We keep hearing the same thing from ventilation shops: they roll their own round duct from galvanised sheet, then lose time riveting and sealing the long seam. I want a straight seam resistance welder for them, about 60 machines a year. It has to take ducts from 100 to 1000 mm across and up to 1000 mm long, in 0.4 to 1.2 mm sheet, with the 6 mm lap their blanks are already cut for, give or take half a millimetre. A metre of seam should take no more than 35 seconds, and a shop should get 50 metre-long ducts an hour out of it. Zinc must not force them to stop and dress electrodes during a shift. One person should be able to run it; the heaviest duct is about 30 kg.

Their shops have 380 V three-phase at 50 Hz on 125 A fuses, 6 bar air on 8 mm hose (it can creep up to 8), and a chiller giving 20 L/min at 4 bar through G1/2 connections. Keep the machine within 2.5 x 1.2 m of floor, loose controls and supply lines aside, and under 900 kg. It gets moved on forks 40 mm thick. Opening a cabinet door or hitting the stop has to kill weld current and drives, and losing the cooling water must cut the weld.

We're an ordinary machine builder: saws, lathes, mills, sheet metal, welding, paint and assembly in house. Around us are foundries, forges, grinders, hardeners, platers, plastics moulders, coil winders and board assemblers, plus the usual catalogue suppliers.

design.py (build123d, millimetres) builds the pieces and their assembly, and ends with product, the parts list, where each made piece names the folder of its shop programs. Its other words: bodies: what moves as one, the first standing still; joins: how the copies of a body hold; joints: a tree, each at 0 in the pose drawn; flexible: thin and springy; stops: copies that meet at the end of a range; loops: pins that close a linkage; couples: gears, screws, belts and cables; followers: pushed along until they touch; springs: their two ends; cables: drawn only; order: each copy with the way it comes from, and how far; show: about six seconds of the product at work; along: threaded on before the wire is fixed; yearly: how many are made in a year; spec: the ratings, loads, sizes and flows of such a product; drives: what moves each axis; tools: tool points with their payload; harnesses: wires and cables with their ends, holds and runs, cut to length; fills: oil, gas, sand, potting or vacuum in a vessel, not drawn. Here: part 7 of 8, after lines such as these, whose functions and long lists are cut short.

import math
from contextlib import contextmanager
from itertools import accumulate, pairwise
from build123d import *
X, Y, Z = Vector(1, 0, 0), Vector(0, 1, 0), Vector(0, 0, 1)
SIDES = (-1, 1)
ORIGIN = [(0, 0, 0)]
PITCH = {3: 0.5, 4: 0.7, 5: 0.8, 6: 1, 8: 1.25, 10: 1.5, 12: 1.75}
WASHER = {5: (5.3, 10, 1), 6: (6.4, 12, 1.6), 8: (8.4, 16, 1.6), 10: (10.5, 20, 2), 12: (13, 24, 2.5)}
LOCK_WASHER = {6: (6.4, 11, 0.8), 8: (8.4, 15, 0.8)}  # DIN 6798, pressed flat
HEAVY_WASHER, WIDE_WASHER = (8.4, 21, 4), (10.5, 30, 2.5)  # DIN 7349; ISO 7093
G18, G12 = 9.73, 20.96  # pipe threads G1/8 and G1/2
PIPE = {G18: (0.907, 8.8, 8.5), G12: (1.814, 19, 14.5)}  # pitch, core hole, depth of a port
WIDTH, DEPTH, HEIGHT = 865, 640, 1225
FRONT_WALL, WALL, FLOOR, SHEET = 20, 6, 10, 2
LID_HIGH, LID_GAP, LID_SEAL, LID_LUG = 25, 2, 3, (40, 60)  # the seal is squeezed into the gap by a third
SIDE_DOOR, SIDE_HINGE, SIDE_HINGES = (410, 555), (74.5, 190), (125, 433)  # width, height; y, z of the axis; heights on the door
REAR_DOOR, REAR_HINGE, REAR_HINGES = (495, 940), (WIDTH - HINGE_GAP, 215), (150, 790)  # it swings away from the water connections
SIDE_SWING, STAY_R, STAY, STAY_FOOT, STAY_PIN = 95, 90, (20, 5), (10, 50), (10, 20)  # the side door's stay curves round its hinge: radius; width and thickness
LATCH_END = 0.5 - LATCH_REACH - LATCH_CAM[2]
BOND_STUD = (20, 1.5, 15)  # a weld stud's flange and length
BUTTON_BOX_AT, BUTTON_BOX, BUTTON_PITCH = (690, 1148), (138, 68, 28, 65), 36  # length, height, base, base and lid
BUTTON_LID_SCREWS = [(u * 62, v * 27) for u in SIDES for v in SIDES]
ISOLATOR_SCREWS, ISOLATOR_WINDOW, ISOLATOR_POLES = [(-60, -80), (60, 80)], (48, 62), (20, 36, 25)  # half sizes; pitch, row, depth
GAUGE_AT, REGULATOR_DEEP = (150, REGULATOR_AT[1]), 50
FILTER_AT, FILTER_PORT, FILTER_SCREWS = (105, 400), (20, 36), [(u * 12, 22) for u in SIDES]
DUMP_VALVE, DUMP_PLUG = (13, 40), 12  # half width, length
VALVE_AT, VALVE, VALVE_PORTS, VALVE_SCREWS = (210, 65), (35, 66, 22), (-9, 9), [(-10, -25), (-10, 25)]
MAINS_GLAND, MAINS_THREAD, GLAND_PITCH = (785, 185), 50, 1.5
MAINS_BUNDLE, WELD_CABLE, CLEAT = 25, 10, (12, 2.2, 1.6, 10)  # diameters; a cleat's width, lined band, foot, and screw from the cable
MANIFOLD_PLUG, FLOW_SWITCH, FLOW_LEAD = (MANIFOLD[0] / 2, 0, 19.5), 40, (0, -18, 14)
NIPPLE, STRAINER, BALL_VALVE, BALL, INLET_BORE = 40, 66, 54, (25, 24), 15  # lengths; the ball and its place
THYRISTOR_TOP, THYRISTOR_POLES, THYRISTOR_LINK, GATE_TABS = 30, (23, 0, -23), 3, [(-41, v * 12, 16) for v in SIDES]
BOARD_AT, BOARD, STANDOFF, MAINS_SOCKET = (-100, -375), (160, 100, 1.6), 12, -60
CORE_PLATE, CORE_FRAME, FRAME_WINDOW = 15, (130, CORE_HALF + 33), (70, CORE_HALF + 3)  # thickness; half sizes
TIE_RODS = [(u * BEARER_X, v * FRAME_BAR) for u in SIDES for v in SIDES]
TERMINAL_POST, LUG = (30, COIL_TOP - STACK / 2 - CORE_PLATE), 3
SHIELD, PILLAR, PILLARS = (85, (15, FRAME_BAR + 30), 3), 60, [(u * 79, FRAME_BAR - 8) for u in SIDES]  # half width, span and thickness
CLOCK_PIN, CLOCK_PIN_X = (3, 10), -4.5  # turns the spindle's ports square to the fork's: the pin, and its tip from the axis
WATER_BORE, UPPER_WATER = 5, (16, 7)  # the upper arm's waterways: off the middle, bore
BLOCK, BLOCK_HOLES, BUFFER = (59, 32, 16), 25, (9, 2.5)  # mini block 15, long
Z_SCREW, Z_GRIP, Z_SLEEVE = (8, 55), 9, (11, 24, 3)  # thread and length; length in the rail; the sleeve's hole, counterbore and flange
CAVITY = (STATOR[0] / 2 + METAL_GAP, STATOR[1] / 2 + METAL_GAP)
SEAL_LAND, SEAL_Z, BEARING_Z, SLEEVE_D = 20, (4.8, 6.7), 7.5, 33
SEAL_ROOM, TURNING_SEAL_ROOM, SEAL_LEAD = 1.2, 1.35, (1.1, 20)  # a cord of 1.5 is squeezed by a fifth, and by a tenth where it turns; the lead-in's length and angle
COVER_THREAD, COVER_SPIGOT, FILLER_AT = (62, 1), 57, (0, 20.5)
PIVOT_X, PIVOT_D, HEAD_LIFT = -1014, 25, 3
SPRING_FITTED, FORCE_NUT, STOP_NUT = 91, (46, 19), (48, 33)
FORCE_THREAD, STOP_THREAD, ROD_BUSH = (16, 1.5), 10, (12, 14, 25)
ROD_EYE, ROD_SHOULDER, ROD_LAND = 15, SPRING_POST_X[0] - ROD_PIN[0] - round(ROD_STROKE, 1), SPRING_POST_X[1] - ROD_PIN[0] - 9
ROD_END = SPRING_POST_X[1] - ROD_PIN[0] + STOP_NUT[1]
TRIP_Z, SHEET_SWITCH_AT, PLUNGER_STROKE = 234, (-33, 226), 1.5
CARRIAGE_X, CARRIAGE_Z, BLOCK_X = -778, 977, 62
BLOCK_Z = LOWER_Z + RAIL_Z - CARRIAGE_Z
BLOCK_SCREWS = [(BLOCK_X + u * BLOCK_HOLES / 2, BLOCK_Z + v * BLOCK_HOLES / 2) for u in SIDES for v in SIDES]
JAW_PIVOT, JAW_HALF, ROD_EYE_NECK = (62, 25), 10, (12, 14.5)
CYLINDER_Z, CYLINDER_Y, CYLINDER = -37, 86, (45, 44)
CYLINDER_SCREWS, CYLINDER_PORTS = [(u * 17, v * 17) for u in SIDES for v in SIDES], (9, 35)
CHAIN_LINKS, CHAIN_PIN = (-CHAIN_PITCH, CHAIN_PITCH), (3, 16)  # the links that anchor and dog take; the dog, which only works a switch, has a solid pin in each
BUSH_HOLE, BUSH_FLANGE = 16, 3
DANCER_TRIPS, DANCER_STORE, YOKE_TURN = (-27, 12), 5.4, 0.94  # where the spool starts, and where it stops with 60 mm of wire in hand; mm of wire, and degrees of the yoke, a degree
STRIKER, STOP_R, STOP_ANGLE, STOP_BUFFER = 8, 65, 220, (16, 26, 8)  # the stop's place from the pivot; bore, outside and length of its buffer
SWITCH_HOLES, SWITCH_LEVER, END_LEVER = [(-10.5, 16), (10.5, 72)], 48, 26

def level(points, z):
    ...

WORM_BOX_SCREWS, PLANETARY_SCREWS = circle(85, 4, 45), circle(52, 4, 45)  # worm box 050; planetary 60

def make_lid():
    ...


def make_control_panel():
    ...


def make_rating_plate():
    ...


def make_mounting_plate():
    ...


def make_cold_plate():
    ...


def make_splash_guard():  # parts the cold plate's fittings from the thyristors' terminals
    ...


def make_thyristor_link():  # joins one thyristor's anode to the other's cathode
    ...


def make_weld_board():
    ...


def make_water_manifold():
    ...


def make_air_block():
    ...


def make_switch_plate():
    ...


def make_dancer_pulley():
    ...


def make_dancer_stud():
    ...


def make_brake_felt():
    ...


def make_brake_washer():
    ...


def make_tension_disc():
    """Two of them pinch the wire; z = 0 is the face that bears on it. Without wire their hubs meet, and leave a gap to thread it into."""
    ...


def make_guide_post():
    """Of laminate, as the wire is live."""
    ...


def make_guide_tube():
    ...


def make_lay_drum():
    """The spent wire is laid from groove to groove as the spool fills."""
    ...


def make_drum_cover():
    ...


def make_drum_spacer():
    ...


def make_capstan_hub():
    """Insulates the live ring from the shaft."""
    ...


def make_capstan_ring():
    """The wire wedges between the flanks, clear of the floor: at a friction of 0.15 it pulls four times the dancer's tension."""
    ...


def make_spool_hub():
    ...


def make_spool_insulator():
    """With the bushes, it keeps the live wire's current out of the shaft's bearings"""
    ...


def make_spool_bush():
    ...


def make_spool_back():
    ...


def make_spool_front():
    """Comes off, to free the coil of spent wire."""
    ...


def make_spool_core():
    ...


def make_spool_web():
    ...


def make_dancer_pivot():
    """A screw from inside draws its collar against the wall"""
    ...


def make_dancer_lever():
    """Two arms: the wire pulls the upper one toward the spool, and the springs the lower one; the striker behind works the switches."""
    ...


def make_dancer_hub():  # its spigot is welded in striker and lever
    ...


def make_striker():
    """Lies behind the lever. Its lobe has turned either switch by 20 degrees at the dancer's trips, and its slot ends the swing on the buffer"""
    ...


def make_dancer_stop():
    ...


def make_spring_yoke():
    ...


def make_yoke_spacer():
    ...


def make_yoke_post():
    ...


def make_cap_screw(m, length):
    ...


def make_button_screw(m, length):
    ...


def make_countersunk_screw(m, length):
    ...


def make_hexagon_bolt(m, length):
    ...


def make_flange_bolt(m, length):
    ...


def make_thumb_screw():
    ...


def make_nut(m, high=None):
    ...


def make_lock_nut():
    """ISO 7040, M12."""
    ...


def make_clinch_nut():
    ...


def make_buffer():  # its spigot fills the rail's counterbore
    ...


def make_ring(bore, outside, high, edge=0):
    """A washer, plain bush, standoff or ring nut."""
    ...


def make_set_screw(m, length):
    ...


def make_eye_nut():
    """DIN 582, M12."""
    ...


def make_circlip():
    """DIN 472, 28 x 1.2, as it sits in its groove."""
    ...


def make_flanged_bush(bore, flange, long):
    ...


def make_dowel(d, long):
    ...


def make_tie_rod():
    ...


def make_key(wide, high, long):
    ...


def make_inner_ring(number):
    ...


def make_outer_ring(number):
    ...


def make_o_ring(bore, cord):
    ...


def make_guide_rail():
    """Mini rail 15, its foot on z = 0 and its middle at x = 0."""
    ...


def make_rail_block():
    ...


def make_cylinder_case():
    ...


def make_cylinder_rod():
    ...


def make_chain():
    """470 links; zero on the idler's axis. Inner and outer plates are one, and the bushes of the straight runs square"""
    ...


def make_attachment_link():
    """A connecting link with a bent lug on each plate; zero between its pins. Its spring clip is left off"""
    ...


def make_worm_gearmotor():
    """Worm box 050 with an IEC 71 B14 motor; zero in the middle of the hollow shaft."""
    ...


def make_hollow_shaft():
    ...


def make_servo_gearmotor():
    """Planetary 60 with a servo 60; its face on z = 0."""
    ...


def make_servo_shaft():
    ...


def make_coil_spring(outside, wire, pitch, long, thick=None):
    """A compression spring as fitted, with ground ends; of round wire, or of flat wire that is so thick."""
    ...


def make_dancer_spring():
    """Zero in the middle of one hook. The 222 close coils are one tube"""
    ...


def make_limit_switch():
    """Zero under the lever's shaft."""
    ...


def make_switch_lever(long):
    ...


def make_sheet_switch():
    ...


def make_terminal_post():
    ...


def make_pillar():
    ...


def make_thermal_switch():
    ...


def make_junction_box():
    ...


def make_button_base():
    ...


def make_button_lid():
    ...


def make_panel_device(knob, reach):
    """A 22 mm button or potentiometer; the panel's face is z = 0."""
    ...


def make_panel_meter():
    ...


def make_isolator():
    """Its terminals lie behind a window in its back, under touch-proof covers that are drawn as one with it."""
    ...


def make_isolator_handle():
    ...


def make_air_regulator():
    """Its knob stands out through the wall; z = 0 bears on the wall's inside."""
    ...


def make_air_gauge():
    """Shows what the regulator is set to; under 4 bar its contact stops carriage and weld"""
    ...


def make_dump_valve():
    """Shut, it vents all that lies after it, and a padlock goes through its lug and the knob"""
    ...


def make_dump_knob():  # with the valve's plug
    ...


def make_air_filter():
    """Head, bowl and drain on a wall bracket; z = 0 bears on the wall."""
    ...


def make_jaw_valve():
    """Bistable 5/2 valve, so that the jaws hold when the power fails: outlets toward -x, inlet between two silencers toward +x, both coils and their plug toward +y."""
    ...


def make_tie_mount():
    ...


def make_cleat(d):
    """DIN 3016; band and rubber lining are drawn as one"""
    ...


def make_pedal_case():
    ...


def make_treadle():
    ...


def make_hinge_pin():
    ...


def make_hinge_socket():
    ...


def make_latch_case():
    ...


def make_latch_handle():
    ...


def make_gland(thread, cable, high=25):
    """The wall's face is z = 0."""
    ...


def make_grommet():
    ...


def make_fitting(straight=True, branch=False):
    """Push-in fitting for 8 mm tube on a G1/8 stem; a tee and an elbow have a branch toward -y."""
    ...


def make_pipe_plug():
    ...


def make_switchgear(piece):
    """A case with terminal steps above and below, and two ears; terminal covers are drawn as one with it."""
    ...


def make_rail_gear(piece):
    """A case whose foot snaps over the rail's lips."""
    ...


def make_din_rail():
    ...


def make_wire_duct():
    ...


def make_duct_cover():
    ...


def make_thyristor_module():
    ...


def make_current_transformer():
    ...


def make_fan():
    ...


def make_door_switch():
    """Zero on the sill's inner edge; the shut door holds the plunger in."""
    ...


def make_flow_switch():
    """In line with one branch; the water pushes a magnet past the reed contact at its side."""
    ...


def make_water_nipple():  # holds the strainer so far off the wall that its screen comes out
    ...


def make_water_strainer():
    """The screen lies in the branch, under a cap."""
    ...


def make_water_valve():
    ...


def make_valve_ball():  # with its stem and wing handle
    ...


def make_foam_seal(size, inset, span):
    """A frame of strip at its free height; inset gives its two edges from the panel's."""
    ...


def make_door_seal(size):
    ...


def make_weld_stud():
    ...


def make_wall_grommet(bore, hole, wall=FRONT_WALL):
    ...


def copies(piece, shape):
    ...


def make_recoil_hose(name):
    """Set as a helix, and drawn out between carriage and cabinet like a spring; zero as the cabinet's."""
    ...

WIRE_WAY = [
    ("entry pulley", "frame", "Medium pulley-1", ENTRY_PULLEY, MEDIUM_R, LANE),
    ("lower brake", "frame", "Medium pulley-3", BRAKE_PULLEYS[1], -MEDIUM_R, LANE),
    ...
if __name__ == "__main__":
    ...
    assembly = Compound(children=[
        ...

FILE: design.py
        *copies("Brake washer", make_brake_washer()),  # Brake washer
        *copies("Brake felt", make_brake_felt()),  # Brake felt
        *copies("Tension disc", make_tension_disc()),  # Tension disc
        *copies("Guide post", make_guide_post()),  # Guide post
        *copies("Guide tube", make_guide_tube()),  # Guide tube
        *copies("Lay drum", make_lay_drum()),  # Lay drum
        *copies("Drum spacer", make_drum_spacer()),  # Drum spacer
        *copies("Drum cover", make_drum_cover()),  # Drum cover
        *copies("Capstan hub", make_capstan_hub()),  # Capstan hub
        *copies("Capstan ring", make_capstan_ring()),  # Capstan ring
        *copies("Spool hub", make_spool_hub()),  # Spool hub
        *copies("Spool insulator", make_spool_insulator()),  # Spool insulator
        *copies("Spool bush", make_spool_bush()),  # Spool bush
        *copies("Spool back", make_spool_back()),  # Spool back
        *copies("Spool core", make_spool_core()),  # Spool core
        *copies("Spool web", make_spool_web()),  # Spool web
        *copies("Spool front", make_spool_front()),  # Spool front
        *copies("Switch plate", make_switch_plate()),  # Switch plate
        *copies("Dancer pivot", make_dancer_pivot()),  # Dancer pivot
        *copies("Dancer stop", make_dancer_stop()),  # Dancer stop
        *copies("Dancer lever", make_dancer_lever()),  # Dancer lever
        *copies("Dancer hub", make_dancer_hub()),  # Dancer hub
        *copies("Dancer stud", make_dancer_stud()),  # Dancer stud
        *copies("Striker", make_striker()),  # Striker
        *copies("Dancer pulley", make_dancer_pulley()),  # Dancer pulley
        *copies("Water manifold", make_water_manifold()),  # Water manifold
        *copies("Air block", make_air_block()),  # Air block
        *copies("Mounting plate", make_mounting_plate()),  # Mounting plate
        *copies("Weld board", make_weld_board()),  # Weld board
        *copies("Cold plate", make_cold_plate()),  # Cold plate
        *copies("Splash guard", make_splash_guard()),  # Splash guard
        *copies("Thyristor link", make_thyristor_link()),  # Thyristor link
        *copies("Control panel", make_control_panel()),  # Control panel
        *copies("Rating plate", make_rating_plate()),  # Rating plate
        *copies("Lid", make_lid()),  # Lid
        *copies("Yoke spacer", make_yoke_spacer()),  # Yoke spacer
        *copies("Yoke post", make_yoke_post()),  # Yoke post
        *copies("Spring yoke", make_spring_yoke()),  # Spring yoke
        *copies("Hinge pin", make_hinge_pin()),  # Hinge pin
        *copies("Hinge socket", make_hinge_socket()),  # Hinge socket
        *copies("Latch case", make_latch_case()),  # Latch case
        *copies("Latch handle", make_latch_handle()),  # Latch handle
        *copies("Ring nut", make_ring(22, 28, 5)),  # Ring nut
        *copies("Washer M12", make_ring(*WASHER[12])),  # Washer M12
        *copies("Nut M12", make_nut(12)),  # Nut M12
        *copies("Key 8x7x40", make_key(8, 7, 40)),  # Key 8x7x40
        *copies("Worm gearmotor", make_worm_gearmotor()),  # Worm gearmotor
        *copies("Worm gearmotor shaft", make_hollow_shaft()),  # Worm gearmotor shaft
        *copies("Key 5x5x16", make_key(5, 5, 16)),  # Key 5x5x16
        *copies("Servo gearmotor", make_servo_gearmotor()),  # Servo gearmotor
        *copies("Servo gearmotor shaft", make_servo_shaft()),  # Servo gearmotor shaft
        *copies("Guide rail", make_guide_rail()),  # Guide rail
        *copies("Rail block", make_rail_block()),  # Rail block
        *copies("Buffer", make_buffer()),  # Buffer
        *copies("Straight fitting", make_fitting()),  # Straight fitting
        *copies("Pipe plug", make_pipe_plug()),  # Pipe plug
        *copies("Tie rod", make_tie_rod()),  # Tie rod
        *copies("Eye nut", make_eye_nut()),  # Eye nut
        *copies("Terminal post", make_terminal_post()),  # Terminal post
        *copies("Thermal switch", make_thermal_switch()),  # Thermal switch
        *copies("Washer M10", make_ring(*WASHER[10])),  # Washer M10
        *copies("Heavy washer", make_ring(*HEAVY_WASHER)),  # Heavy washer
        *copies("Wide washer", make_ring(*WIDE_WASHER)),  # Wide washer
        *copies("Lock washer M6", make_ring(*LOCK_WASHER[6])),  # Lock washer M6
        *copies("Lock washer M8", make_ring(*LOCK_WASHER[8])),  # Lock washer M8
        *copies("Lock nut M12", make_lock_nut()),  # Lock nut M12
        *copies("Clinch nut", make_clinch_nut()),  # Clinch nut
        *copies("Flange bolt M6x12", make_flange_bolt(6, 12)),  # Flange bolt M6x12
        *copies("Flange bolt M8x12", make_flange_bolt(8, 12)),  # Flange bolt M8x12
        *copies("Pillar", make_pillar()),  # Pillar
        *copies("Weld stud", make_weld_stud()),  # Weld stud
        *copies("Weld nut", make_nut(10, 8)),  # Weld nut
        *copies("Jaw bush", make_ring(8.05, 10.04, 2 * JAW_HALF, 0.2)),  # Jaw bush
        *copies("Dowel 6x20", make_dowel(6, 20)),  # Dowel 6x20
        *copies("Dowel 8x50", make_dowel(8, 50)),  # Dowel 8x50
        *copies("Jaw cylinder", make_cylinder_case()),  # Jaw cylinder
        *copies("Jaw cylinder rod", make_cylinder_rod()),  # Jaw cylinder rod
        *copies("Tee fitting", make_fitting(branch=True)),  # Tee fitting
        *copies("Elbow fitting", make_fitting(straight=False, branch=True)),  # Elbow fitting
        *copies("Dowel 8x40", make_dowel(8, 40)),  # Dowel 8x40
        *copies("Dowel 3x10", make_dowel(*CLOCK_PIN)),  # Dowel 3x10
        *copies("Wheel seal", make_o_ring(SEAL_LAND, 1.5)),  # Wheel seal
        *copies("Cover seal", make_o_ring(COVER_SPIGOT, 1.5)),  # Cover seal
        *copies("Port seal", make_o_ring(WATER_BORE, 1.5)),  # Port seal
        *copies("Pivot bush", make_flanged_bush(PIVOT_D, 35, 21)),  # Pivot bush
        *copies("Rod bush", make_ring(ROD_BUSH[0], ROD_BUSH[1] + 0.04, ROD_BUSH[2], 0.2)),  # Rod bush
        *copies("Force spring", make_coil_spring(35, 8, 9, SPRING_FITTED, 5)),  # Force spring
        *copies("Dowel 8x28", make_dowel(8, 28)),  # Dowel 8x28
        *copies("Sheet switch", make_sheet_switch()),  # Sheet switch
        *copies("Switch plunger", make_dowel(7, 16)),  # Switch plunger
        *copies("Nut M4", make_nut(4)),  # Nut M4
        *copies("Nut M5", make_nut(5)),  # Nut M5
        *copies("Nut M6", make_nut(6)),  # Nut M6
        *copies("Washer M6", make_ring(*WASHER[6])),  # Washer M6
        *copies("Washer M5", make_ring(*WASHER[5])),  # Washer M5
        *copies("Idler washer", make_ring(6.4, 17, 2)),  # Idler washer
        *copies("Circlip", make_circlip()),  # Circlip
        *copies("Sprocket washer", make_ring(6.6, 22, 2)),  # Sprocket washer
        *copies("Chain", make_chain()),  # Chain
        *copies("Attachment link", make_attachment_link()),  # Attachment link
        *copies("Dowel 3x16", make_dowel(*CHAIN_PIN)),  # Dowel 3x16
        *copies("Thin nut M12", make_nut(12, 6)),  # Thin nut M12
        *copies("Brake spring", make_coil_spring(16.6, 2, 3.6, 14)),  # Brake spring
        *copies("Thumb screw", make_thumb_screw()),  # Thumb screw
        *copies("Limit switch", make_limit_switch()),  # Limit switch
        *copies("Limit switch lever", make_switch_lever(SWITCH_LEVER)),  # Limit switch lever
        *copies("End switch lever", make_switch_lever(END_LEVER)),  # End switch lever
        *copies("Junction box", make_junction_box()),  # Junction box
        *copies("Dowel 10x20", make_dowel(*STAY_PIN)),  # Dowel 10x20
        *copies("Dancer bush", make_flanged_bush(20, 30, 12)),  # Dancer bush
        *copies("Stop buffer", make_ring(*STOP_BUFFER)),  # Stop buffer
        *copies("Air regulator", make_air_regulator()),  # Air regulator
        *copies("Air filter", make_air_filter()),  # Air filter
        *copies("Air gauge", make_air_gauge()),  # Air gauge
        *copies("Dump valve", make_dump_valve()),  # Dump valve
        *copies("Dump knob", make_dump_knob()),  # Dump knob
        *copies("Jaw valve", make_jaw_valve()),  # Jaw valve
        *copies("Regulator nut", make_ring(36, 46, 7)),  # Regulator nut
        *copies("Gland M12", make_gland(12, 6, 22)),  # Gland M12
        *copies("Gland M16", make_gland(16, 8)),  # Gland M16
        *copies("Gland M50", make_gland(MAINS_THREAD, 31, 36)),  # Gland M50
        *copies("Water nipple", make_water_nipple()),  # Water nipple
        *copies("Water strainer", make_water_strainer()),  # Water strainer
        *copies("Water valve", make_water_valve()),  # Water valve
        *copies("Valve ball", make_valve_ball()),  # Valve ball
        *copies("Side door seal", make_door_seal(SIDE_DOOR)),  # Side door seal
        *copies("Rear door seal", make_door_seal(REAR_DOOR)),  # Rear door seal
        *copies("Lid seal", make_foam_seal((WIDTH, DEPTH), (0.5, WALL - 0.5), (0, LID_SEAL))),  # Lid seal
        *copies("Wall grommet", make_wall_grommet(7, 12)),  # Wall grommet
        *copies("Wide grommet", make_wall_grommet(12, BUSH_HOLE)),  # Wide grommet
        *copies("Hose grommet", make_wall_grommet(9, 12, WALL)),  # Hose grommet
        *copies("Flow switch", make_flow_switch()),  # Flow switch
        *copies("Door switch", make_door_switch()),  # Door switch
        *copies("Fan", make_fan()),  # Fan
        *copies("Grommet", make_grommet()),  # Grommet
        *copies("Standoff", make_ring(3, 4.2, STANDOFF)),  # Standoff
        *copies("Main breaker", make_switchgear("Main breaker")),  # Main breaker
        *copies("Contactor", make_switchgear("Contactor")),  # Contactor
        *copies("Inverter", make_switchgear("Inverter")),  # Inverter
        *copies("Servo amplifier", make_switchgear("Servo amplifier")),  # Servo amplifier
        *copies("DIN rail", make_din_rail()),  # DIN rail
        *copies("Wire duct", make_wire_duct()),  # Wire duct
        *copies("Duct cover", make_duct_cover()),  # Duct cover
        *copies("Drive breaker", make_rail_gear("Drive breaker")),  # Drive breaker
        *copies("Drive contactor", make_rail_gear("Drive contactor")),  # Drive contactor
        *copies("Control supply", make_rail_gear("Control supply")),  # Control supply
        *copies("Safety relay", make_rail_gear("Safety relay")),  # Safety relay
        *copies("Cooling relay", make_rail_gear("Cooling relay")),  # Cooling relay
        *copies("Sequence controller", make_rail_gear("Sequence controller")),  # Sequence controller
        *copies("Terminal strip", make_rail_gear("Terminal strip")),  # Terminal strip
        *copies("Earth terminals", make_rail_gear("Earth terminals")),  # Earth terminals
        *copies("Thyristor module", make_thyristor_module()),  # Thyristor module
        *copies("Current transformer", make_current_transformer()),  # Current transformer
        *copies("Isolator", make_isolator()),  # Isolator
        *copies("Isolator handle", make_isolator_handle()),  # Isolator handle
        *copies("Button base", make_button_base()),  # Button base
        *copies("Button lid", make_button_lid()),  # Button lid
        *copies("Push button", make_panel_device(22, 20.5)),  # Push button
        *copies("Stop button", make_panel_device(38, 34)),  # Stop button
        *copies("Current meter", make_panel_meter()),  # Current meter
        *copies("Setting knob", make_panel_device(20, 22)),  # Setting knob
        *copies("Pedal case", make_pedal_case()),  # Pedal case
        *copies("Treadle", make_treadle()),  # Treadle
        *copies("Clamp hose", make_recoil_hose("Clamp")),  # Clamp hose
        *copies("Release hose", make_recoil_hose("Release")),  # Release hose
        *copies("Tie mount", make_tie_mount()),  # Tie mount
        *copies("Cable cleat 10", make_cleat(WELD_CABLE)),  # Cable cleat 10
        *copies("Cable cleat 25", make_cleat(MAINS_BUNDLE)),  # Cable cleat 25
        *copies("Dancer spring", make_dancer_spring()),  # Dancer spring
        *copies("Bearing 6001 inner", make_inner_ring(6001)),  # Bearing 6001 inner
        *copies("Bearing 6001 outer", make_outer_ring(6001)),  # Bearing 6001 outer
        *copies("Bearing 6003 inner", make_inner_ring(6003)),  # Bearing 6003 inner
        *copies("Bearing 6003 outer", make_outer_ring(6003)),  # Bearing 6003 outer
        *copies("Bearing 6005 inner", make_inner_ring(6005)),  # Bearing 6005 inner
        *copies("Bearing 6005 outer", make_outer_ring(6005)),  # Bearing 6005 outer
        *copies("Bearing 6201 inner", make_inner_ring(6201)),  # Bearing 6201 inner
        *copies("Bearing 6201 outer", make_outer_ring(6201)),  # Bearing 6201 outer
        *copies("Bearing 6903 inner", make_inner_ring(6903)),  # Bearing 6903 inner
        *copies("Bearing 6903 outer", make_outer_ring(6903)),  # Bearing 6903 outer
        *copies("Button screw M3x6", make_button_screw(3, 6)),  # Button screw M3x6
        *copies("Button screw M4x8", make_button_screw(4, 8)),  # Button screw M4x8
        *copies("Button screw M4x30", make_button_screw(4, 30)),  # Button screw M4x30
        *copies("Button screw M5x8", make_button_screw(5, 8)),  # Button screw M5x8
        *copies("Button screw M5x12", make_button_screw(5, 12)),  # Button screw M5x12
        *copies("Button screw M6x12", make_button_screw(6, 12)),  # Button screw M6x12
        *copies("Button screw M6x16", make_button_screw(6, 16)),  # Button screw M6x16
        *copies("Button screw M8x16", make_button_screw(8, 16)),  # Button screw M8x16
        *copies("Cap screw M3x6", make_cap_screw(3, 6)),  # Cap screw M3x6
        *copies("Cap screw M3x12", make_cap_screw(3, 12)),  # Cap screw M3x12
        *copies("Cap screw M3x20", make_cap_screw(3, 20)),  # Cap screw M3x20
        *copies("Cap screw M4x10", make_cap_screw(4, 10)),  # Cap screw M4x10
        *copies("Cap screw M4x12", make_cap_screw(4, 12)),  # Cap screw M4x12
        *copies("Cap screw M4x40", make_cap_screw(4, 40)),  # Cap screw M4x40
        *copies("Cap screw M5x10", make_cap_screw(5, 10)),  # Cap screw M5x10
        *copies("Cap screw M5x16", make_cap_screw(5, 16)),  # Cap screw M5x16
        *copies("Cap screw M5x20", make_cap_screw(5, 20)),  # Cap screw M5x20
        *copies("Cap screw M5x25", make_cap_screw(5, 25)),  # Cap screw M5x25
        *copies("Cap screw M5x30", make_cap_screw(5, 30)),  # Cap screw M5x30
        *copies("Cap screw M5x55", make_cap_screw(5, 55)),  # Cap screw M5x55
        *copies("Cap screw M6x16", make_cap_screw(6, 16)),  # Cap screw M6x16
        *copies("Cap screw M6x25", make_cap_screw(6, 25)),  # Cap screw M6x25
        *copies("Cap screw M6x35", make_cap_screw(6, 35)),  # Cap screw M6x35
        *copies("Cap screw M6x40", make_cap_screw(6, 40)),  # Cap screw M6x40
        *copies("Cap screw M8x25", make_cap_screw(8, 25)),  # Cap screw M8x25
        *copies("Cap screw M8x30", make_cap_screw(8, 30)),  # Cap screw M8x30
        *copies("Cap screw M8x55", make_cap_screw(*Z_SCREW)),  # Cap screw M8x55
        *copies("Cap screw M8x65", make_cap_screw(8, 65)),  # Cap screw M8x65
        *copies("Cap screw M8x100", make_cap_screw(8, 100)),  # Cap screw M8x100
        *copies("Cap screw M10x40", make_cap_screw(10, 40)),  # Cap screw M10x40
        *copies("Cap screw M10x50", make_cap_screw(10, 50)),  # Cap screw M10x50
        *copies("Cap screw M12x130", make_cap_screw(12, 130)),  # Cap screw M12x130
        *copies("Countersunk screw M5x16", make_countersunk_screw(5, 16)),  # Countersunk screw M5x16
        *copies("Hexagon bolt M5x25", make_hexagon_bolt(5, 25)),  # Hexagon bolt M5x25
        *copies("Hexagon bolt M5x50", make_hexagon_bolt(5, 50)),  # Hexagon bolt M5x50
        *copies("Hexagon bolt M6x12", make_hexagon_bolt(6, 12)),  # Hexagon bolt M6x12
        *copies("Hexagon bolt M6x16", make_hexagon_bolt(6, 16)),  # Hexagon bolt M6x16
        *copies("Hexagon bolt M8x16", make_hexagon_bolt(8, 16)),  # Hexagon bolt M8x16
        *copies("Hexagon bolt M8x20", make_hexagon_bolt(8, 20)),  # Hexagon bolt M8x20
        *copies("Hexagon bolt M8x35", make_hexagon_bolt(8, 35)),  # Hexagon bolt M8x35
        *copies("Hexagon bolt M10x20", make_hexagon_bolt(10, 20)),  # Hexagon bolt M10x20
        *copies("Hexagon bolt M10x25", make_hexagon_bolt(10, 25)),  # Hexagon bolt M10x25
        *copies("Hexagon bolt M10x35", make_hexagon_bolt(10, 35)),  # Hexagon bolt M10x35
        *copies("Hexagon bolt M10x40", make_hexagon_bolt(10, 40)),  # Hexagon bolt M10x40
        *copies("Hexagon bolt M10x60", make_hexagon_bolt(10, 60)),  # Hexagon bolt M10x60
        *copies("Hexagon bolt M10x80", make_hexagon_bolt(10, 80)),  # Hexagon bolt M10x80
        *copies("Hexagon bolt M12x25", make_hexagon_bolt(12, 25)),  # Hexagon bolt M12x25
        *copies("Hexagon bolt M12x45", make_hexagon_bolt(12, 45)),  # Hexagon bolt M12x45
        *copies("Set screw M4x6", make_set_screw(4, 6)),  # Set screw M4x6
        *copies("Set screw M5x10", make_set_screw(5, 10)),  # Set screw M5x10
    ])

S235, S355, C45, G10 = "mild steel S235", "structural steel S355", "steel C45", "G10 laminate"
NON_MAGNETIC = "stainless steel 304"  # for what closes round an arm, where the weld current would heat iron
BLUE, BLACK_PAINT, BLACKENED, EPOXY = "#0e5690 paint", "#1a1816 paint", "blackened steel", "#a8842c plastic"
DULL_COPPER, DULL_STEEL, DULL_BRASS, DULL_NICKEL = "#5e4834 copper", "#77746a steel", "#9c7f3c brass", "#5f564a nickel"
WORM_UNIT = "three-phase motor IEC 71 B14, 400 V 250 W, with worm gearbox 050, 80:1"
SERVO_UNIT = "servo motor 230 V 200 W with absolute encoder and planetary gearbox 60, 25:1"


def unit(name, finish, material, grams, threads=None):
    return {"bought": name, "finish": finish, "material": material, "grams": grams, **({"threads": threads} if threads else {})}


def tapped(d, points, way, depth, pitch=None):
    return [{"male": False, "d": d, "pitch": pitch or PITCH[d], "from": point, "to": tuple(Vector(point) + way * depth)} for point in points]


def threaded(d, start, end, pitch=None):
    return [{"male": True, "d": d, "pitch": pitch or PITCH[d], "from": (0, 0, start), "to": (0, 0, end)}]


def feed(run, dancer=0):
    """The angles of all that the wire passes, after this length of it; the dancer gives or takes some on the way to the spool."""
    ahead = {"lay drum": dancer * DANCER_STORE, "spool": dancer * DANCER_STORE}
    return {"dancer": dancer, "yoke": dancer * YOKE_TURN} | {name: round(math.degrees((run + ahead.get(name, 0)) / r)) for name, *_, r, _ in WIRE_WAY}


product = {
    "name": "Straight seam welder",
    "yearly": 60,
    "pieces": {
        "Skid sole": {"folder": "skid_sole", "material": S235, "finish": BLUE},
        "Skid web": {"folder": "skid_web", "material": S235, "finish": BLUE},
        "Skid cap": {"folder": "skid_cap", "material": S235, "finish": BLUE},
        "Pad": {"folder": "pad", "material": S235, "finish": BLUE},
        "Skid gusset": {"folder": "skid_gusset", "material": S235, "finish": BLUE},
        "Cross rail": {"folder": "cross_rail", "material": S235, "finish": BLUE},
        "Bed rail": {"folder": "bed_rail", "material": S235, "finish": BLUE},
        "Floor": {"folder": "floor", "material": S235, "finish": BLUE},
        "Front wall": {"folder": "front_wall", "material": S235, "finish": BLUE},
        "Wall insert": {"folder": "wall_insert", "material": NON_MAGNETIC, "finish": BLUE},
        "Torque post": {"folder": "torque_post", "material": S235, "finish": BLUE},
        "Bearer": {"folder": "bearer", "material": S235, "finish": BLUE},
        "Panel post": {"folder": "panel_post", "material": S235, "finish": BLUE},
        "Rear wall": {"folder": "rear_wall", "material": S235, "finish": BLUE},
        "Left wall": {"folder": "left_wall", "material": S235, "finish": BLUE},
        "Right wall": {"folder": "right_wall", "material": S235, "finish": BLUE},
        "Lid lug": {"folder": "lid_lug", "material": S235, "finish": BLUE},
        "Control collar": {"folder": "control_collar", "material": "steel DC01", "finish": BLUE},
        "Side door": {"folder": "side_door", "material": "steel DC01", "finish": BLUE},
        "Rear door": {"folder": "rear_door", "material": "steel DC01", "finish": BLUE},
        "Side door stile": {"folder": "side_door_stile", "material": S235, "finish": BLUE},
        "Side door rail": {"folder": "side_door_rail", "material": S235, "finish": BLUE},
        "Door stay": {"folder": "door_stay", "material": S235, "finish": BLUE},
        "Rear door stile": {"folder": "rear_door_stile", "material": S235, "finish": BLUE},
        "Rear door rail": {"folder": "rear_door_rail", "material": S235, "finish": BLUE},
        "Hand cover": {"folder": "hand_cover", "material": S235, "finish": BLACK_PAINT},
        "Latch cam": {"folder": "latch_cam", "material": S235, "finish": "zinc steel"},
        "Bracket foot": {"folder": "bracket_foot", "material": S235, "finish": BLUE},
        "Pulley bracket": {"folder": "pulley_bracket", "material": S235, "finish": BLUE},
        "Insulating bush": {"folder": "insulating_bush", "material": G10, "finish": "black plastic"},
        "Pulley stud": {"folder": "pulley_stud", "material": C45, "finish": BLACKENED},
        "Return stud": {"folder": "return_stud", "material": C45, "finish": BLACKENED},
        "Drum stud": {"folder": "drum_stud", "material": C45, "finish": BLACKENED},
        "Long stud": {"folder": "long_stud", "material": C45, "finish": BLACKENED},
        "Bearing housing": {"folder": "bearing_housing", "material": C45, "finish": BLACKENED},
        "Capstan shaft": {"folder": "capstan_shaft", "material": C45, "finish": "steel"},
        "Shaft spacer": {"folder": "shaft_spacer", "material": C45, "finish": BLACKENED},
        "Torque plate": {"folder": "torque_plate", "material": S235, "finish": "zinc steel"},
        "End washer": {"folder": "end_washer", "material": C45, "finish": BLACKENED},
        "Spool shaft": {"folder": "spool_shaft", "material": C45, "finish": "steel"},
        "Chain housing": {"folder": "chain_housing", "material": C45, "finish": BLACKENED},
        "Chain shaft": {"folder": "chain_shaft", "material": C45, "finish": "steel"},
        "Chain spacer": {"folder": "chain_spacer", "material": C45, "finish": BLACKENED},
        "Servo plate": {"folder": "servo_plate", "material": S235, "finish": "zinc steel"},
        "Jack block": {"folder": "jack_block", "material": S235, "finish": "zinc steel"},
        "Root insulator": {"folder": "root_insulator", "material": G10, "finish": EPOXY},
        "Upper link": {"folder": "upper_link", "material": "copper ETP", "finish": DULL_COPPER},
        "Upper bus block": {"folder": "upper_bus_block", "material": "copper ETP", "finish": DULL_COPPER},
        "Arm pad": {"folder": "arm_pad", "material": S235, "finish": BLACKENED},
        "Lower arm": {"folder": "lower_arm", "material": "brass CW617N", "finish": DULL_BRASS},
        "Lower link": {"folder": "lower_link", "material": "copper ETP", "finish": DULL_COPPER},
        "Lower bus block": {"folder": "lower_bus_block", "material": "copper ETP", "finish": DULL_COPPER},
        "Z-rail": {"folder": "z_rail", "material": "nitriding steel 31CrMoV9", "finish": BLACKENED},
        "Lower Z insulator": {"folder": "lower_z_insulator", "material": G10, "finish": EPOXY},
        "Upper Z insulator": {"folder": "upper_z_insulator", "material": G10, "finish": EPOXY},
        "Upper arm": {"folder": "upper_arm", "material": "brass CW617N", "finish": DULL_BRASS},
        "Screw sleeve": {"folder": "screw_sleeve", "material": G10, "finish": EPOXY},
        "Root bush": {"folder": "root_bush", "material": G10, "finish": EPOXY},
        "Core": {"folder": "core", "material": "electrical steel M400-50A", "finish": "steel"},
        "Coil former": {"folder": "coil_former", "material": "insulation winding", "finish": EPOXY},
        "Coil barrier": {"folder": "coil_barrier", "material": G10, "finish": EPOXY},
        "Primary coil": {"folder": "primary_coil", "material": "copper winding", "finish": EPOXY},
        "Coil lead": {"folder": "coil_lead", "material": "copper ETP", "finish": EPOXY},
        "Secondary": {"folder": "secondary", "material": "copper ETP", "finish": "copper"},
        "Secondary plug": {"folder": "secondary_plug", "material": "copper ETP", "finish": "copper"},
        "Core yoke": {"folder": "core_yoke", "material": "electrical steel M400-50A", "finish": "steel"},
        "Core foot": {"folder": "core_foot", "material": S235, "finish": BLUE, "threads": tapped(12, level(TIE_RODS, 0), -Z, CORE_PLATE)},
        "Core clamp": {"folder": "core_clamp", "material": S235, "finish": BLUE},
        "Terminal shield": {"folder": "terminal_shield", "material": G10, "finish": EPOXY},
        "Series link": {"folder": "series_link", "material": "copper ETP", "finish": "copper"},
        "Lower busbar": {"folder": "lower_busbar", "material": "laminated busbar copper", "finish": "copper"},
        "Upper busbar": {"folder": "upper_busbar", "material": "laminated busbar copper", "finish": "copper"},
        "Front carriage side": {"folder": "front_carriage_side", "material": NON_MAGNETIC, "finish": DULL_STEEL},
        "Front jaw": {"folder": "front_jaw", "material": NON_MAGNETIC, "finish": DULL_STEEL},
        "Rod eye": {"folder": "rod_eye", "material": C45, "finish": "zinc steel"},
        "Jaw bracket": {"folder": "jaw_bracket", "material": NON_MAGNETIC, "finish": DULL_STEEL},
        "Front anvil": {"folder": "front_anvil", "material": C45, "finish": DULL_STEEL},
        "Rear carriage side": {"folder": "rear_carriage_side", "material": NON_MAGNETIC, "finish": DULL_STEEL},
        "Rear jaw": {"folder": "rear_jaw", "material": NON_MAGNETIC, "finish": DULL_STEEL},
        "Rear anvil": {"folder": "rear_anvil", "material": C45, "finish": DULL_STEEL},
        "Thick anvil shim": {"folder": "thick_anvil_shim", "material": NON_MAGNETIC, "finish": DULL_STEEL},
        "Medium anvil shim": {"folder": "medium_anvil_shim", "material": NON_MAGNETIC, "finish": DULL_STEEL},
        "Thin anvil shim": {"folder": "thin_anvil_shim", "material": NON_MAGNETIC, "finish": DULL_STEEL},
        "Block shim": {"folder": "block_shim", "material": G10, "finish": EPOXY},
        "Block bush": {"folder": "block_bush", "material": G10, "finish": "black plastic"},
        "Carriage tie": {"folder": "carriage_tie", "material": NON_MAGNETIC, "finish": DULL_STEEL},
        "Guide roller": {"folder": "guide_roller", "material": "bronze CuAl10", "finish": "bronze"},
        "Wheel spindle": {"folder": "wheel_spindle", "material": "copper CuCr1Zr", "finish": DULL_NICKEL},

        "Stator ring": {"folder": "stator_ring", "material": "copper CuCr1Zr", "finish": DULL_NICKEL},
        "Spindle plug": {"folder": "spindle_plug", "material": "copper CuCr1Zr", "finish": DULL_NICKEL},
        "Wheel": {"folder": "wheel", "material": "copper CuCr1Zr", "finish": DULL_NICKEL, "threads": tapped(COVER_THREAD[0], [(0, 0, -11.5)], Z, 5.5, COVER_THREAD[1])},
        "Bearing sleeve": {"folder": "bearing_sleeve", "material": G10, "finish": EPOXY},
        "Wheel shim": {"folder": "wheel_shim", "material": NON_MAGNETIC, "finish": DULL_STEEL},
        "Wheel cover": {"folder": "wheel_cover", "material": "copper CuCr1Zr", "finish": DULL_NICKEL, "threads": threaded(COVER_THREAD[0], -11.5, -CAVITY[1] - SEAL_ROOM, COVER_THREAD[1])},
        "Spindle cap": {"folder": "spindle_cap", "material": "brass CW617N", "finish": DULL_BRASS},
        "Pinned cap": {"folder": "pinned_cap", "material": "brass CW617N", "finish": DULL_BRASS},
        "Head cheek": {"folder": "head_cheek", "material": NON_MAGNETIC, "finish": "stainless steel"},
        "Holder": {"folder": "holder", "material": "brass CW617N", "finish": DULL_BRASS},
        "Pivot pin": {"folder": "pivot_pin", "material": "alloy steel 42CrMo4", "finish": "steel"},
        "Shunt": {"folder": "shunt", "material": "copper ETP foil", "finish": "#94603a copper"},
        "Shunt clamp": {"folder": "shunt_clamp", "material": "brass C260", "finish": DULL_BRASS},
        "Shunt shield": {"folder": "shunt_shield", "material": G10, "finish": "#d8d0a8 plastic"},
        "Spring post": {"folder": "spring_post", "material": C45, "finish": BLACKENED},
        "Spring rod": {"folder": "spring_rod", "material": C45, "finish": BLACKENED, "threads": threaded(FORCE_THREAD[0], ROD_EYE + 3, ROD_SHOULDER, FORCE_THREAD[1]) + threaded(STOP_THREAD, ROD_LAND + 2.5, ROD_END)},
        "Force nut": {"folder": "force_nut", "material": C45, "finish": BLACKENED, "threads": tapped(FORCE_THREAD[0], ORIGIN, Z, FORCE_NUT[1], FORCE_THREAD[1])},
        "Stop nut": {"folder": "stop_nut", "material": C45, "finish": BLACKENED, "threads": tapped(STOP_THREAD, ORIGIN, Z, STOP_NUT[1]) + tapped(5, [(0, 0, STOP_NUT[1] / 2)], (X + Y).normalized(), 16)},
        "Head lever": {"folder": "head_lever", "material": C45, "finish": BLACKENED, "threads": tapped(5, [(11, 0, TRIP_Z)], X, 11)},
        "Switch gantry": {"folder": "switch_gantry", "material": S355, "finish": "#8c8c88 paint"},
        "Chain rail": {"folder": "chain_rail", "material": "phenolic laminate", "finish": "black plastic"},
        "Chain dog": {"folder": "chain_dog", "material": C45, "finish": BLACKENED},
        "Idler sprocket": {"folder": "idler_sprocket", "material": "PA6 cast", "finish": "black plastic"},
        "Drive sprocket": {"folder": "drive_sprocket", "material": C45, "finish": BLACKENED},
        "Chain anchor": {"folder": "chain_anchor", "material": C45, "finish": BLACKENED},
        "Anchor pad": {"folder": "anchor_pad", "material": G10, "finish": "black plastic"},
        "Anchor bush": {"folder": "anchor_bush", "material": G10, "finish": "black plastic"},
        "Small pulley": {"folder": "small_pulley", "material": C45, "finish": BLACKENED},
        "Wrap pulley": {"folder": "wrap_pulley", "material": C45, "finish": BLACKENED},
        "Medium pulley": {"folder": "medium_pulley", "material": C45, "finish": BLACKENED},
        "Brake washer": {"folder": "brake_washer", "material": S235, "finish": BLACKENED},
        "Brake felt": {"folder": "brake_felt", "material": "felt", "finish": "dark grey felt"},
        "Tension disc": {"folder": "tension_disc", "material": C45, "finish": "chrome"},
        "Guide post": {"folder": "guide_post", "material": G10, "finish": "black plastic"},
        "Guide tube": {"folder": "guide_tube", "material": C45, "finish": BLACKENED},
        "Lay drum": {"folder": "lay_drum", "material": C45, "finish": BLACKENED},
        "Drum spacer": {"folder": "drum_spacer", "material": C45, "finish": BLACKENED},
        "Drum cover": {"folder": "drum_cover", "material": C45, "finish": BLACKENED},
        "Capstan hub": {"folder": "capstan_hub", "material": G10, "finish": "black plastic"},
        "Capstan ring": {"folder": "capstan_ring", "material": C45, "finish": BLACKENED},
        "Spool hub": {"folder": "spool_hub", "material": C45, "finish": BLACKENED},
        "Spool insulator": {"folder": "spool_insulator", "material": G10, "finish": EPOXY},
        "Spool bush": {"folder": "spool_bush", "material": G10, "finish": EPOXY},
        "Spool back": {"folder": "spool_back", "material": S235, "finish": BLACK_PAINT},
        "Spool core": {"folder": "spool_core", "material": S235, "finish": BLACK_PAINT},
        "Spool web": {"folder": "spool_web", "material": S235, "finish": BLACK_PAINT},
        "Spool front": {"folder": "spool_front", "material": S235, "finish": BLACK_PAINT},
        "Switch plate": {"folder": "switch_plate", "material": G10, "finish": EPOXY},
        "Dancer pivot": {"folder": "dancer_pivot", "material": C45, "finish": BLACKENED},
        "Dancer stop": {"folder": "dancer_stop", "material": C45, "finish": BLACKENED},
        "Dancer lever": {"folder": "dancer_lever", "material": S235, "finish": BLACK_PAINT},
        "Dancer hub": {"folder": "dancer_hub", "material": S235, "finish": BLACK_PAINT},
        "Dancer stud": {"folder": "dancer_stud", "material": C45, "finish": BLACKENED},
        "Striker": {"folder": "striker", "material": S235, "finish": BLACK_PAINT},
        "Dancer pulley": {"folder": "dancer_pulley", "material": C45, "finish": BLACKENED},
        "Water manifold": {"folder": "water_manifold", "material": "brass C360", "finish": "brass", "threads": tapped(G12, ORIGIN, Z, 14.5, 1.814)},
        "Air block": {"folder": "air_block", "material": "aluminium 6061-T6", "finish": "aluminium"},
        "Mounting plate": {"folder": "mounting_plate", "material": "galvanised steel DX51D", "finish": "zinc steel"},
        "Weld board": {"folder": "weld_board", "material": "FR4", "finish": "green plastic"},
        "Cold plate": {"folder": "cold_plate", "material": "copper ETP", "finish": "copper"},
        "Splash guard": {"folder": "splash_guard", "material": G10, "finish": EPOXY},
        "Thyristor link": {"folder": "thyristor_link", "material": "copper ETP", "finish": "copper"},
        "Control panel": {"folder": "control_panel", "material": "aluminium 5052-H32", "finish": "#8a8f94 paint"},
        "Rating plate": {"folder": "rating_plate", "material": "aluminium 5052-H32", "finish": BLACK_PAINT},
        "Lid": {"folder": "lid", "material": "steel DC01", "finish": BLUE},
        "Yoke spacer": {"folder": "yoke_spacer", "material": C45, "finish": BLACKENED},
        "Yoke post": {"folder": "yoke_post", "material": C45, "finish": BLACKENED},
        "Spring yoke": {"folder": "spring_yoke", "material": S235, "finish": "#7c7858 zinc steel"},
        "Hinge pin": unit("weld-on barrel hinge 12 x 56", BLUE, "steel", 35),
        "Hinge socket": unit("weld-on barrel hinge 12 x 56", BLUE, "steel", 22),
        "Latch case": unit("quarter-turn cabinet latch with key lock", "chrome", "zinc", 95, threaded(22, 0, -23, 1)),
        "Latch handle": unit("quarter-turn cabinet latch with key lock", "chrome", "zinc", 45, tapped(5, [(0, 0, LATCH_END)], Z, 10)),
        "Ring nut": unit("ring nut M22 x 1", "zinc steel", "zinc", 7, tapped(22, ORIGIN, Z, 5, 1)),
        "Washer M12": {"bought": "ISO7089 M12"},
        "Nut M12": {"bought": "ISO4032 M12"},
        "Key 8x7x40": unit("parallel key DIN 6885 A 8 x 7 x 40", "steel", "steel", 17),
        "Worm gearmotor": unit(WORM_UNIT, "#9aa0a6 paint", "aluminium", 9000, tapped(8, level(WORM_BOX_SCREWS, 43.5), -Z, 12)),
        "Worm gearmotor shaft": unit(WORM_UNIT, "steel", "steel", 550),
        "Key 5x5x16": unit("parallel key DIN 6885 A 5 x 5 x 16", "steel", "steel", 3),
        "Servo gearmotor": unit(SERVO_UNIT, BLACK_PAINT, "aluminium", 2100, tapped(5, level(PLANETARY_SCREWS, 0), -Z, 11)),
        "Servo gearmotor shaft": unit(SERVO_UNIT, "steel", "steel", 90),
        "Guide rail": unit("miniature linear guide 15, rail 1148, long block", DULL_STEEL, "steel", 1220),
        "Rail block": unit("miniature linear guide 15, rail 1148, long block", "steel", "steel", 92, tapped(3, [(x - BLOCK_X, v - BLOCK_Z, BLOCK[2]) for x, v in BLOCK_SCREWS], -Z, 4)),
        "Buffer": unit("nylon shoulder bush 3.2 x 5.9 x 4.5, collar 9 x 2.5", "black plastic", "PA6", 0.2),
        "Straight fitting": unit("push-in fitting G1/8 for tube 8, 10 bar", "nickel", "brass", 14, threaded(G18, 0, -5.5, 0.907)),
        "Pipe plug": unit("pipe plug G1/8", "brass", "brass", 4, threaded(G18, 0, -8, 0.907)),
        "Tie rod": {"bought": "ROD M12x215"},
        "Eye nut": unit("eye nut DIN 582 M12", "zinc steel", "steel", 160, tapped(12, ORIGIN, Z, 13)),
        "Terminal post": unit("stand-off insulator M8, 30 x 35, 1000 V", "red plastic", "BMC", 48, tapped(8, ORIGIN, Z, 14) + tapped(8, [(0, 0, TERMINAL_POST[1])], -Z, 14)),
        "Thermal switch": unit("thermal switch, opens at 70 C, 24 V, stud M4", "black plastic", "PPS", 8, threaded(4, 0, -6)),
        "Washer M10": {"bought": "ISO7089 M10"},
        "Heavy washer": unit("heavy washer DIN 7349 8.4 x 21 x 4", "zinc steel", "steel", 9),
        "Wide washer": unit("wide washer ISO 7093 10.5 x 30 x 2.5", "zinc steel", "steel", 12),
        "Lock washer M6": unit("serrated lock washer DIN 6798 A 6.4", "zinc steel", "steel", 0.3),
        "Lock washer M8": unit("serrated lock washer DIN 6798 A 8.4", "zinc steel", "steel", 0.8),
        "Lock nut M12": {"bought": "ISO7040 M12"},
        "Clinch nut": {"bought": "CLINCH M4"},
        "Flange bolt M6x12": unit("serrated flange bolt DIN 6921 M6 x 12", "zinc steel", "steel", 7, threaded(6, 0, -12)),
        "Flange bolt M8x12": unit("serrated flange bolt DIN 6921 M8 x 12", "zinc steel", "steel", 15, threaded(8, 0, -12)),
        "Pillar": unit("hexagon spacer M4 x 60, male and female", "zinc steel", "steel", 18, threaded(4, 0, -7) + tapped(4, [(0, 0, PILLAR)], -Z, 9)),
        "Weld stud": unit("earthing weld stud M6 x 15 on a foot of 20, copper-plated", "copper", "steel", 7, threaded(6, *BOND_STUD[1:])),
        "Weld nut": unit("weld nut DIN 929 M10", BLUE, "steel", 11, tapped(10, ORIGIN, Z, 8)),
        "Jaw bush": unit("wrapped bush 8 x 10 x 20", "bronze", "bronze", 4),
        "Dowel 6x20": {"bought": "ISO2338 6x20"},
        "Dowel 8x50": {"bought": "ISO2338 8x50"},
        "Jaw cylinder": unit("compact air cylinder 32 x 10, 10 bar", "aluminium", "aluminium", 170, tapped(G18, [(CYLINDER[0] / 2, 0, z) for z in CYLINDER_PORTS], -X, 6, 0.907)),
        "Jaw cylinder rod": unit("compact air cylinder 32 x 10, 10 bar", "chrome", "steel", 45, tapped(8, [(0, 0, -12)], Z, 13)),
        "Tee fitting": unit("push-in run tee G1/8 for tube 8, 10 bar", "black plastic", "PBT", 18, threaded(G18, 0, -5.5, 0.907)),
        "Elbow fitting": unit("push-in elbow G1/8 for tube 8, 10 bar", "black plastic", "PBT", 15, threaded(G18, 0, -5.5, 0.907)),
        "Dowel 8x40": {"bought": "ISO2338 8x40"},
        "Dowel 3x10": {"bought": "ISO2338 3x10"},
        "Wheel seal": {"bought": "ORING 20x1.5", "material": "rubber FKM"},
        "Cover seal": {"bought": "ORING 57x1.5", "material": "rubber FKM"},
        "Port seal": {"bought": "ORING 5x1.5", "material": "rubber EPDM"},
        "Pivot bush": unit("flanged polymer bush 25 x 28 x 21", "dark grey plastic", "PA6", 4),
        "Rod bush": unit("wrapped bush 12 x 14 x 25", "bronze", "bronze", 8),
        "Force spring": unit("die spring 35 x 100 free, 140 N/mm", BLACKENED, "spring steel", 250),
        "Dowel 8x28": {"bought": "ISO2338 8x28"},
        "Sheet switch": unit("plunger microswitch with terminal cover, 24 V 5 A", "black plastic", "bakelite", 45),
        "Switch plunger": unit("plunger microswitch with terminal cover, 24 V 5 A", "steel", "stainless steel", 4),
        "Nut M4": {"bought": "ISO4032 M4"},
        "Nut M5": {"bought": "ISO4032 M5"},
        "Nut M6": {"bought": "ISO4032 M6"},
        "Washer M6": {"bought": "ISO7089 M6"},
        "Washer M5": {"bought": "ISO7089 M5"},
        "Idler washer": unit("washer 6.4 x 17 x 2", BLACKENED, "steel", 3),
        "Circlip": {**unit("circlip DIN 472 28 x 1.2", BLACKENED, "spring steel", 2), "flexible": True},
        "Sprocket washer": unit("washer 6.6 x 22 x 2", BLACKENED, "steel", 5),
        "Chain": unit("roller chain 25, 470 links", "#3a3833 steel", "steel", 420),
        "Attachment link": unit("connecting link with K-1 attachment for roller chain 25", "steel", "steel", 2),
        "Dowel 3x16": {"bought": "ISO2338 3x16"},
        "Thin nut M12": {"bought": "ISO4035 M12"},
        "Brake spring": unit("compression spring 2 x 16.6 x 20 free", "chrome", "spring steel", 6),
        "Thumb screw": unit("knurled thumb screw DIN 464 M8 x 16", "zinc steel", "steel", 58, threaded(8, 0, -16)),
        "Limit switch": unit("roller lever limit switch 24 V 5 A", "#b9b58e paint", "zinc", 130),
        "Limit switch lever": unit("roller lever limit switch 24 V 5 A", "steel", "steel", 25),
        "End switch lever": unit("roller lever limit switch 24 V 5 A", "steel", "steel", 22),
        "Junction box": unit("junction box, 4 terminals, 24 V", "#a9b47e plastic", "ABS", 30),
        "Dowel 10x20": {"bought": "ISO2338 10x20"},
        "Dancer bush": unit("flanged bronze bush 20 x 23 x 12", "bronze", "bronze", 12),
        "Stop buffer": unit("polyurethane buffer ring 16 x 26 x 8, 90 Shore A", "black rubber", "rubber PU", 3),
        "Air regulator": unit("air regulator G1/8, 10 bar, panel mounting", "black plastic", "zinc", 260, threaded(36, 0, 16, 1.5) + tapped(G18, [(0, 24, -25)], -Y, 8.5, 0.907) + tapped(G18, [(0, -24, -25)], Y, 8.5, 0.907) + tapped(G18, [(0, 0, -REGULATOR_DEEP)], Z, 8.5, 0.907)),
        "Air gauge": unit("pressure switch with gauge G1/8, 10 bar, 24 V, panel mounting", "black plastic", "PBT", 110, threaded(36, 0, 16, 1.5) + tapped(G18, [(0, 0, -REGULATOR_DEEP)], Z, 8.5, 0.907)),
        "Dump valve": unit("lockable 3/2 shut-off and dump valve G1/8, 10 bar", "aluminium", "aluminium", 65, threaded(G18, 0, -7, 0.907) + tapped(G18, [(0, 0, DUMP_VALVE[1])], -Z, 8.5, 0.907)),
        "Dump knob": unit("lockable 3/2 shut-off and dump valve G1/8, 10 bar", "red plastic", "acetal", 8),
        "Air filter": unit("compressed air filter G1/8, 10 bar, with drain and bracket", "aluminium", "aluminium", 150, [t for side in SIDES for t in tapped(G18, [(side * FILTER_PORT[0], 0, FILTER_PORT[1])], -side * X, 8.5, 0.907)]),
        "Jaw valve": unit("5/2 double solenoid valve G1/8, 8 bar, 24 V 3 W, with silencers", "aluminium", "aluminium", 220, tapped(G18, [(-VALVE[0] / 2, y, VALVE[2] / 2) for y in VALVE_PORTS], X, 8.5, 0.907) + tapped(G18, [(VALVE[0] / 2, 0, VALVE[2] / 2)], -X, 8.5, 0.907)),
        "Regulator nut": unit("ring nut M36 x 1.5", "black plastic", "acetal", 6, tapped(36, ORIGIN, Z, 7, 1.5)),
        "Gland M12": {"bought": "GLAND M12"},
        "Gland M16": {"bought": "GLAND M16"},
        "Gland M50": unit("cable gland M50 x 1.5", "black plastic", "PA6", 70, threaded(MAINS_THREAD, 0, -8, GLAND_PITCH)),
        "Water nipple": unit("extension nipple G1/2 x 40, 16 bar", "brass", "brass", 110, threaded(G12, 0, -12, PIPE[G12][0]) + tapped(G12, [(0, 0, NIPPLE)], -Z, PIPE[G12][2], PIPE[G12][0])),
        "Water strainer": unit("Y strainer G1/2, mesh 0.5, 16 bar", "brass", "brass", 170, threaded(G12, 0, -12, PIPE[G12][0]) + tapped(G12, [(0, 0, STRAINER)], -Z, PIPE[G12][2], PIPE[G12][0])),
        "Water valve": unit("ball valve G1/2, 25 bar", "nickel", "brass", 130, threaded(G12, 0, -12, PIPE[G12][0]) + tapped(G12, [(0, 0, BALL_VALVE)], -Z, PIPE[G12][2], PIPE[G12][0])),
        "Valve ball": unit("ball valve G1/2, 25 bar", "red paint", "brass", 60),
        "Side door seal": unit("self-adhesive foam rubber strip 10 x 10", "black rubber", "foam rubber EPDM", 26),
        "Rear door seal": unit("self-adhesive foam rubber strip 10 x 10, long", "black rubber", "foam rubber EPDM", 40),
        "Lid seal": unit("self-adhesive foam rubber strip 5 x 3", "black rubber", "foam rubber EPDM", 7),
        "Wall grommet": unit("rubber sleeve grommet 7 x 12 x 20", "black rubber", "rubber", 2),
        "Wide grommet": unit("rubber sleeve grommet 12 x 16 x 20", "black rubber", "rubber", 3),
        "Hose grommet": unit("rubber sleeve grommet 9 x 12 x 6", "black rubber", "rubber", 1),
        "Flow switch": unit("in-line flow switch G1/8, 24 V, 10 bar, set to 3 L/min", "brass", "brass", 85, threaded(G18, 0, -7, 0.907) + tapped(G18, [(0, 0, FLOW_SWITCH)], -Z, 8.5, 0.907)),
        "Door switch": unit("door interlock switch 24 V 3 A, positive opening", "red plastic", "PA6", 45),
        "Fan": unit("fan 120 x 25, 24 V 5 W", "black plastic", "PBT", 180),
        "Grommet": unit("rubber grommet for hole 40", "black rubber", "rubber", 6),
        "Standoff": {"bought": "STANDOFF M3x12"},
        "Main breaker": unit("moulded-case circuit breaker 400 V 125 A, 4 poles, with tap terminals and touch-proof terminal covers", "light grey plastic", "PC", 1200),
        "Contactor": unit("contactor 400 V 115 A, coil 220 V 300 VA, with mirror contact and touch-proof terminal covers", "dark grey plastic", "PC", 2500),
        "Inverter": unit("frequency inverter 400 V 0.4 kW", "dark grey plastic", "PC", 1100),
        "Servo amplifier": unit("servo amplifier 230 V 200 W", "black plastic", "PC", 800),
        "DIN rail": unit("DIN rail 35 x 7.5 x 390", "zinc steel", "steel", 140),
        "Wire duct": unit("slotted wire duct 30 x 50 x 390", "grey plastic", "PVC", 85),
        "Duct cover": unit("cover for wire duct 30 x 390", "grey plastic", "PVC", 30),
        "Drive breaker": unit("miniature circuit breaker 400 V 10 A, 4 poles", "white plastic", "PA6", 440),
        "Drive contactor": unit("contactor 400 V 12 A, coil 24 V 5 W, with mirror contact", "dark grey plastic", "PA6", 480),
        "Control supply": unit("power supply 24 V 60 W for DIN rail", "light grey plastic", "PA6", 330),
        "Safety relay": unit("safety relay 24 V", "yellow plastic", "PA6", 200),
        "Cooling relay": unit("interface relay 250 V 8 A, coil 24 V 0.5 W with diode, for DIN rail", "blue plastic", "PA6", 60),
        "Sequence controller": unit("programmable controller 24 V, 24 in, 16 out, analogue in and out, RS-485", "light grey plastic", "PA6", 450),
        "Terminal strip": unit("strip of 24 terminals 4 mm2, with jumper bars", "grey plastic", "PA6", 240),
        "Earth terminals": unit("block of 4 earth terminals 16 mm2 for DIN rail", "#6fa83c plastic", "PA6", 130),
        "Thyristor module": unit("twin thyristor module 1600 V 160 A", "black plastic", "PBT", 220, tapped(6, [(u, 0, THYRISTOR_TOP) for u in THYRISTOR_POLES], -Z, 12)),
        "Current transformer": unit("window current transformer 150 A to 1.5 V, with burden", "black plastic", "PC", 190),
        "Isolator": unit("enclosed lockable isolator switch 400 V 125 A, with touch-proof terminal covers", "#a8a59c plastic", "PC", 1400, tapped(6, level(ISOLATOR_SCREWS, 0), Z, 12)),
        "Isolator handle": unit("enclosed lockable isolator switch 400 V 125 A, with touch-proof terminal covers", "red plastic", "PC", 45),
        "Button base": unit("three-hole button box, base", "black plastic", "ABS", 70, tapped(4, level(BUTTON_LID_SCREWS, BUTTON_BOX[2]), -Z, 12)),
        "Button lid": unit("three-hole button box, lid", "#b4b2ac plastic", "ABS", 75),
        "Push button": unit("push button 22 mm, 24 V", "#9a5a48 plastic", "PC", 35, threaded(22, 0, -14, 1)),
        "Stop button": unit("emergency stop mushroom button 22 mm, 24 V", "#d8402c plastic", "PC", 50, threaded(22, 0, -14, 1)),
        "Current meter": unit("weld current meter 96 x 48, 24 V", "black plastic", "ABS", 180),
        "Setting knob": unit("potentiometer 10 k with knob, 22 mm", "black plastic", "PC", 30, threaded(22, 0, -14, 1)),
        "Pedal case": unit("hooded foot switch 24 V 5 A", "#5f6f62 paint", "aluminium", 850),
        "Treadle": unit("hooded foot switch 24 V 5 A", "#5f6f62 paint", "aluminium", 150),
        "Clamp hose": {**unit("PU recoil hose 8 x 5 x 4 m, 10 bar", "#ee4a30 plastic", "polyurethane", 150), "flexible": True},
        "Release hose": {**unit("PU recoil hose 8 x 5 x 3 m, 10 bar", "#ee4a30 plastic", "polyurethane", 115), "flexible": True},
        "Tie mount": unit("self-adhesive cable tie mount 20 x 20", "black plastic", "PA6", 1),
        "Cable cleat 10": unit("rubber-lined P-clip DIN 3016 10 x 12", "zinc steel", "steel", 8),
        "Cable cleat 25": unit("rubber-lined P-clip DIN 3016 25 x 12", "zinc steel", "steel", 15),
        "Dancer spring": unit("extension spring 2.5 x 13 x 570 free, with hooks", BLACKENED, "spring steel", 285),
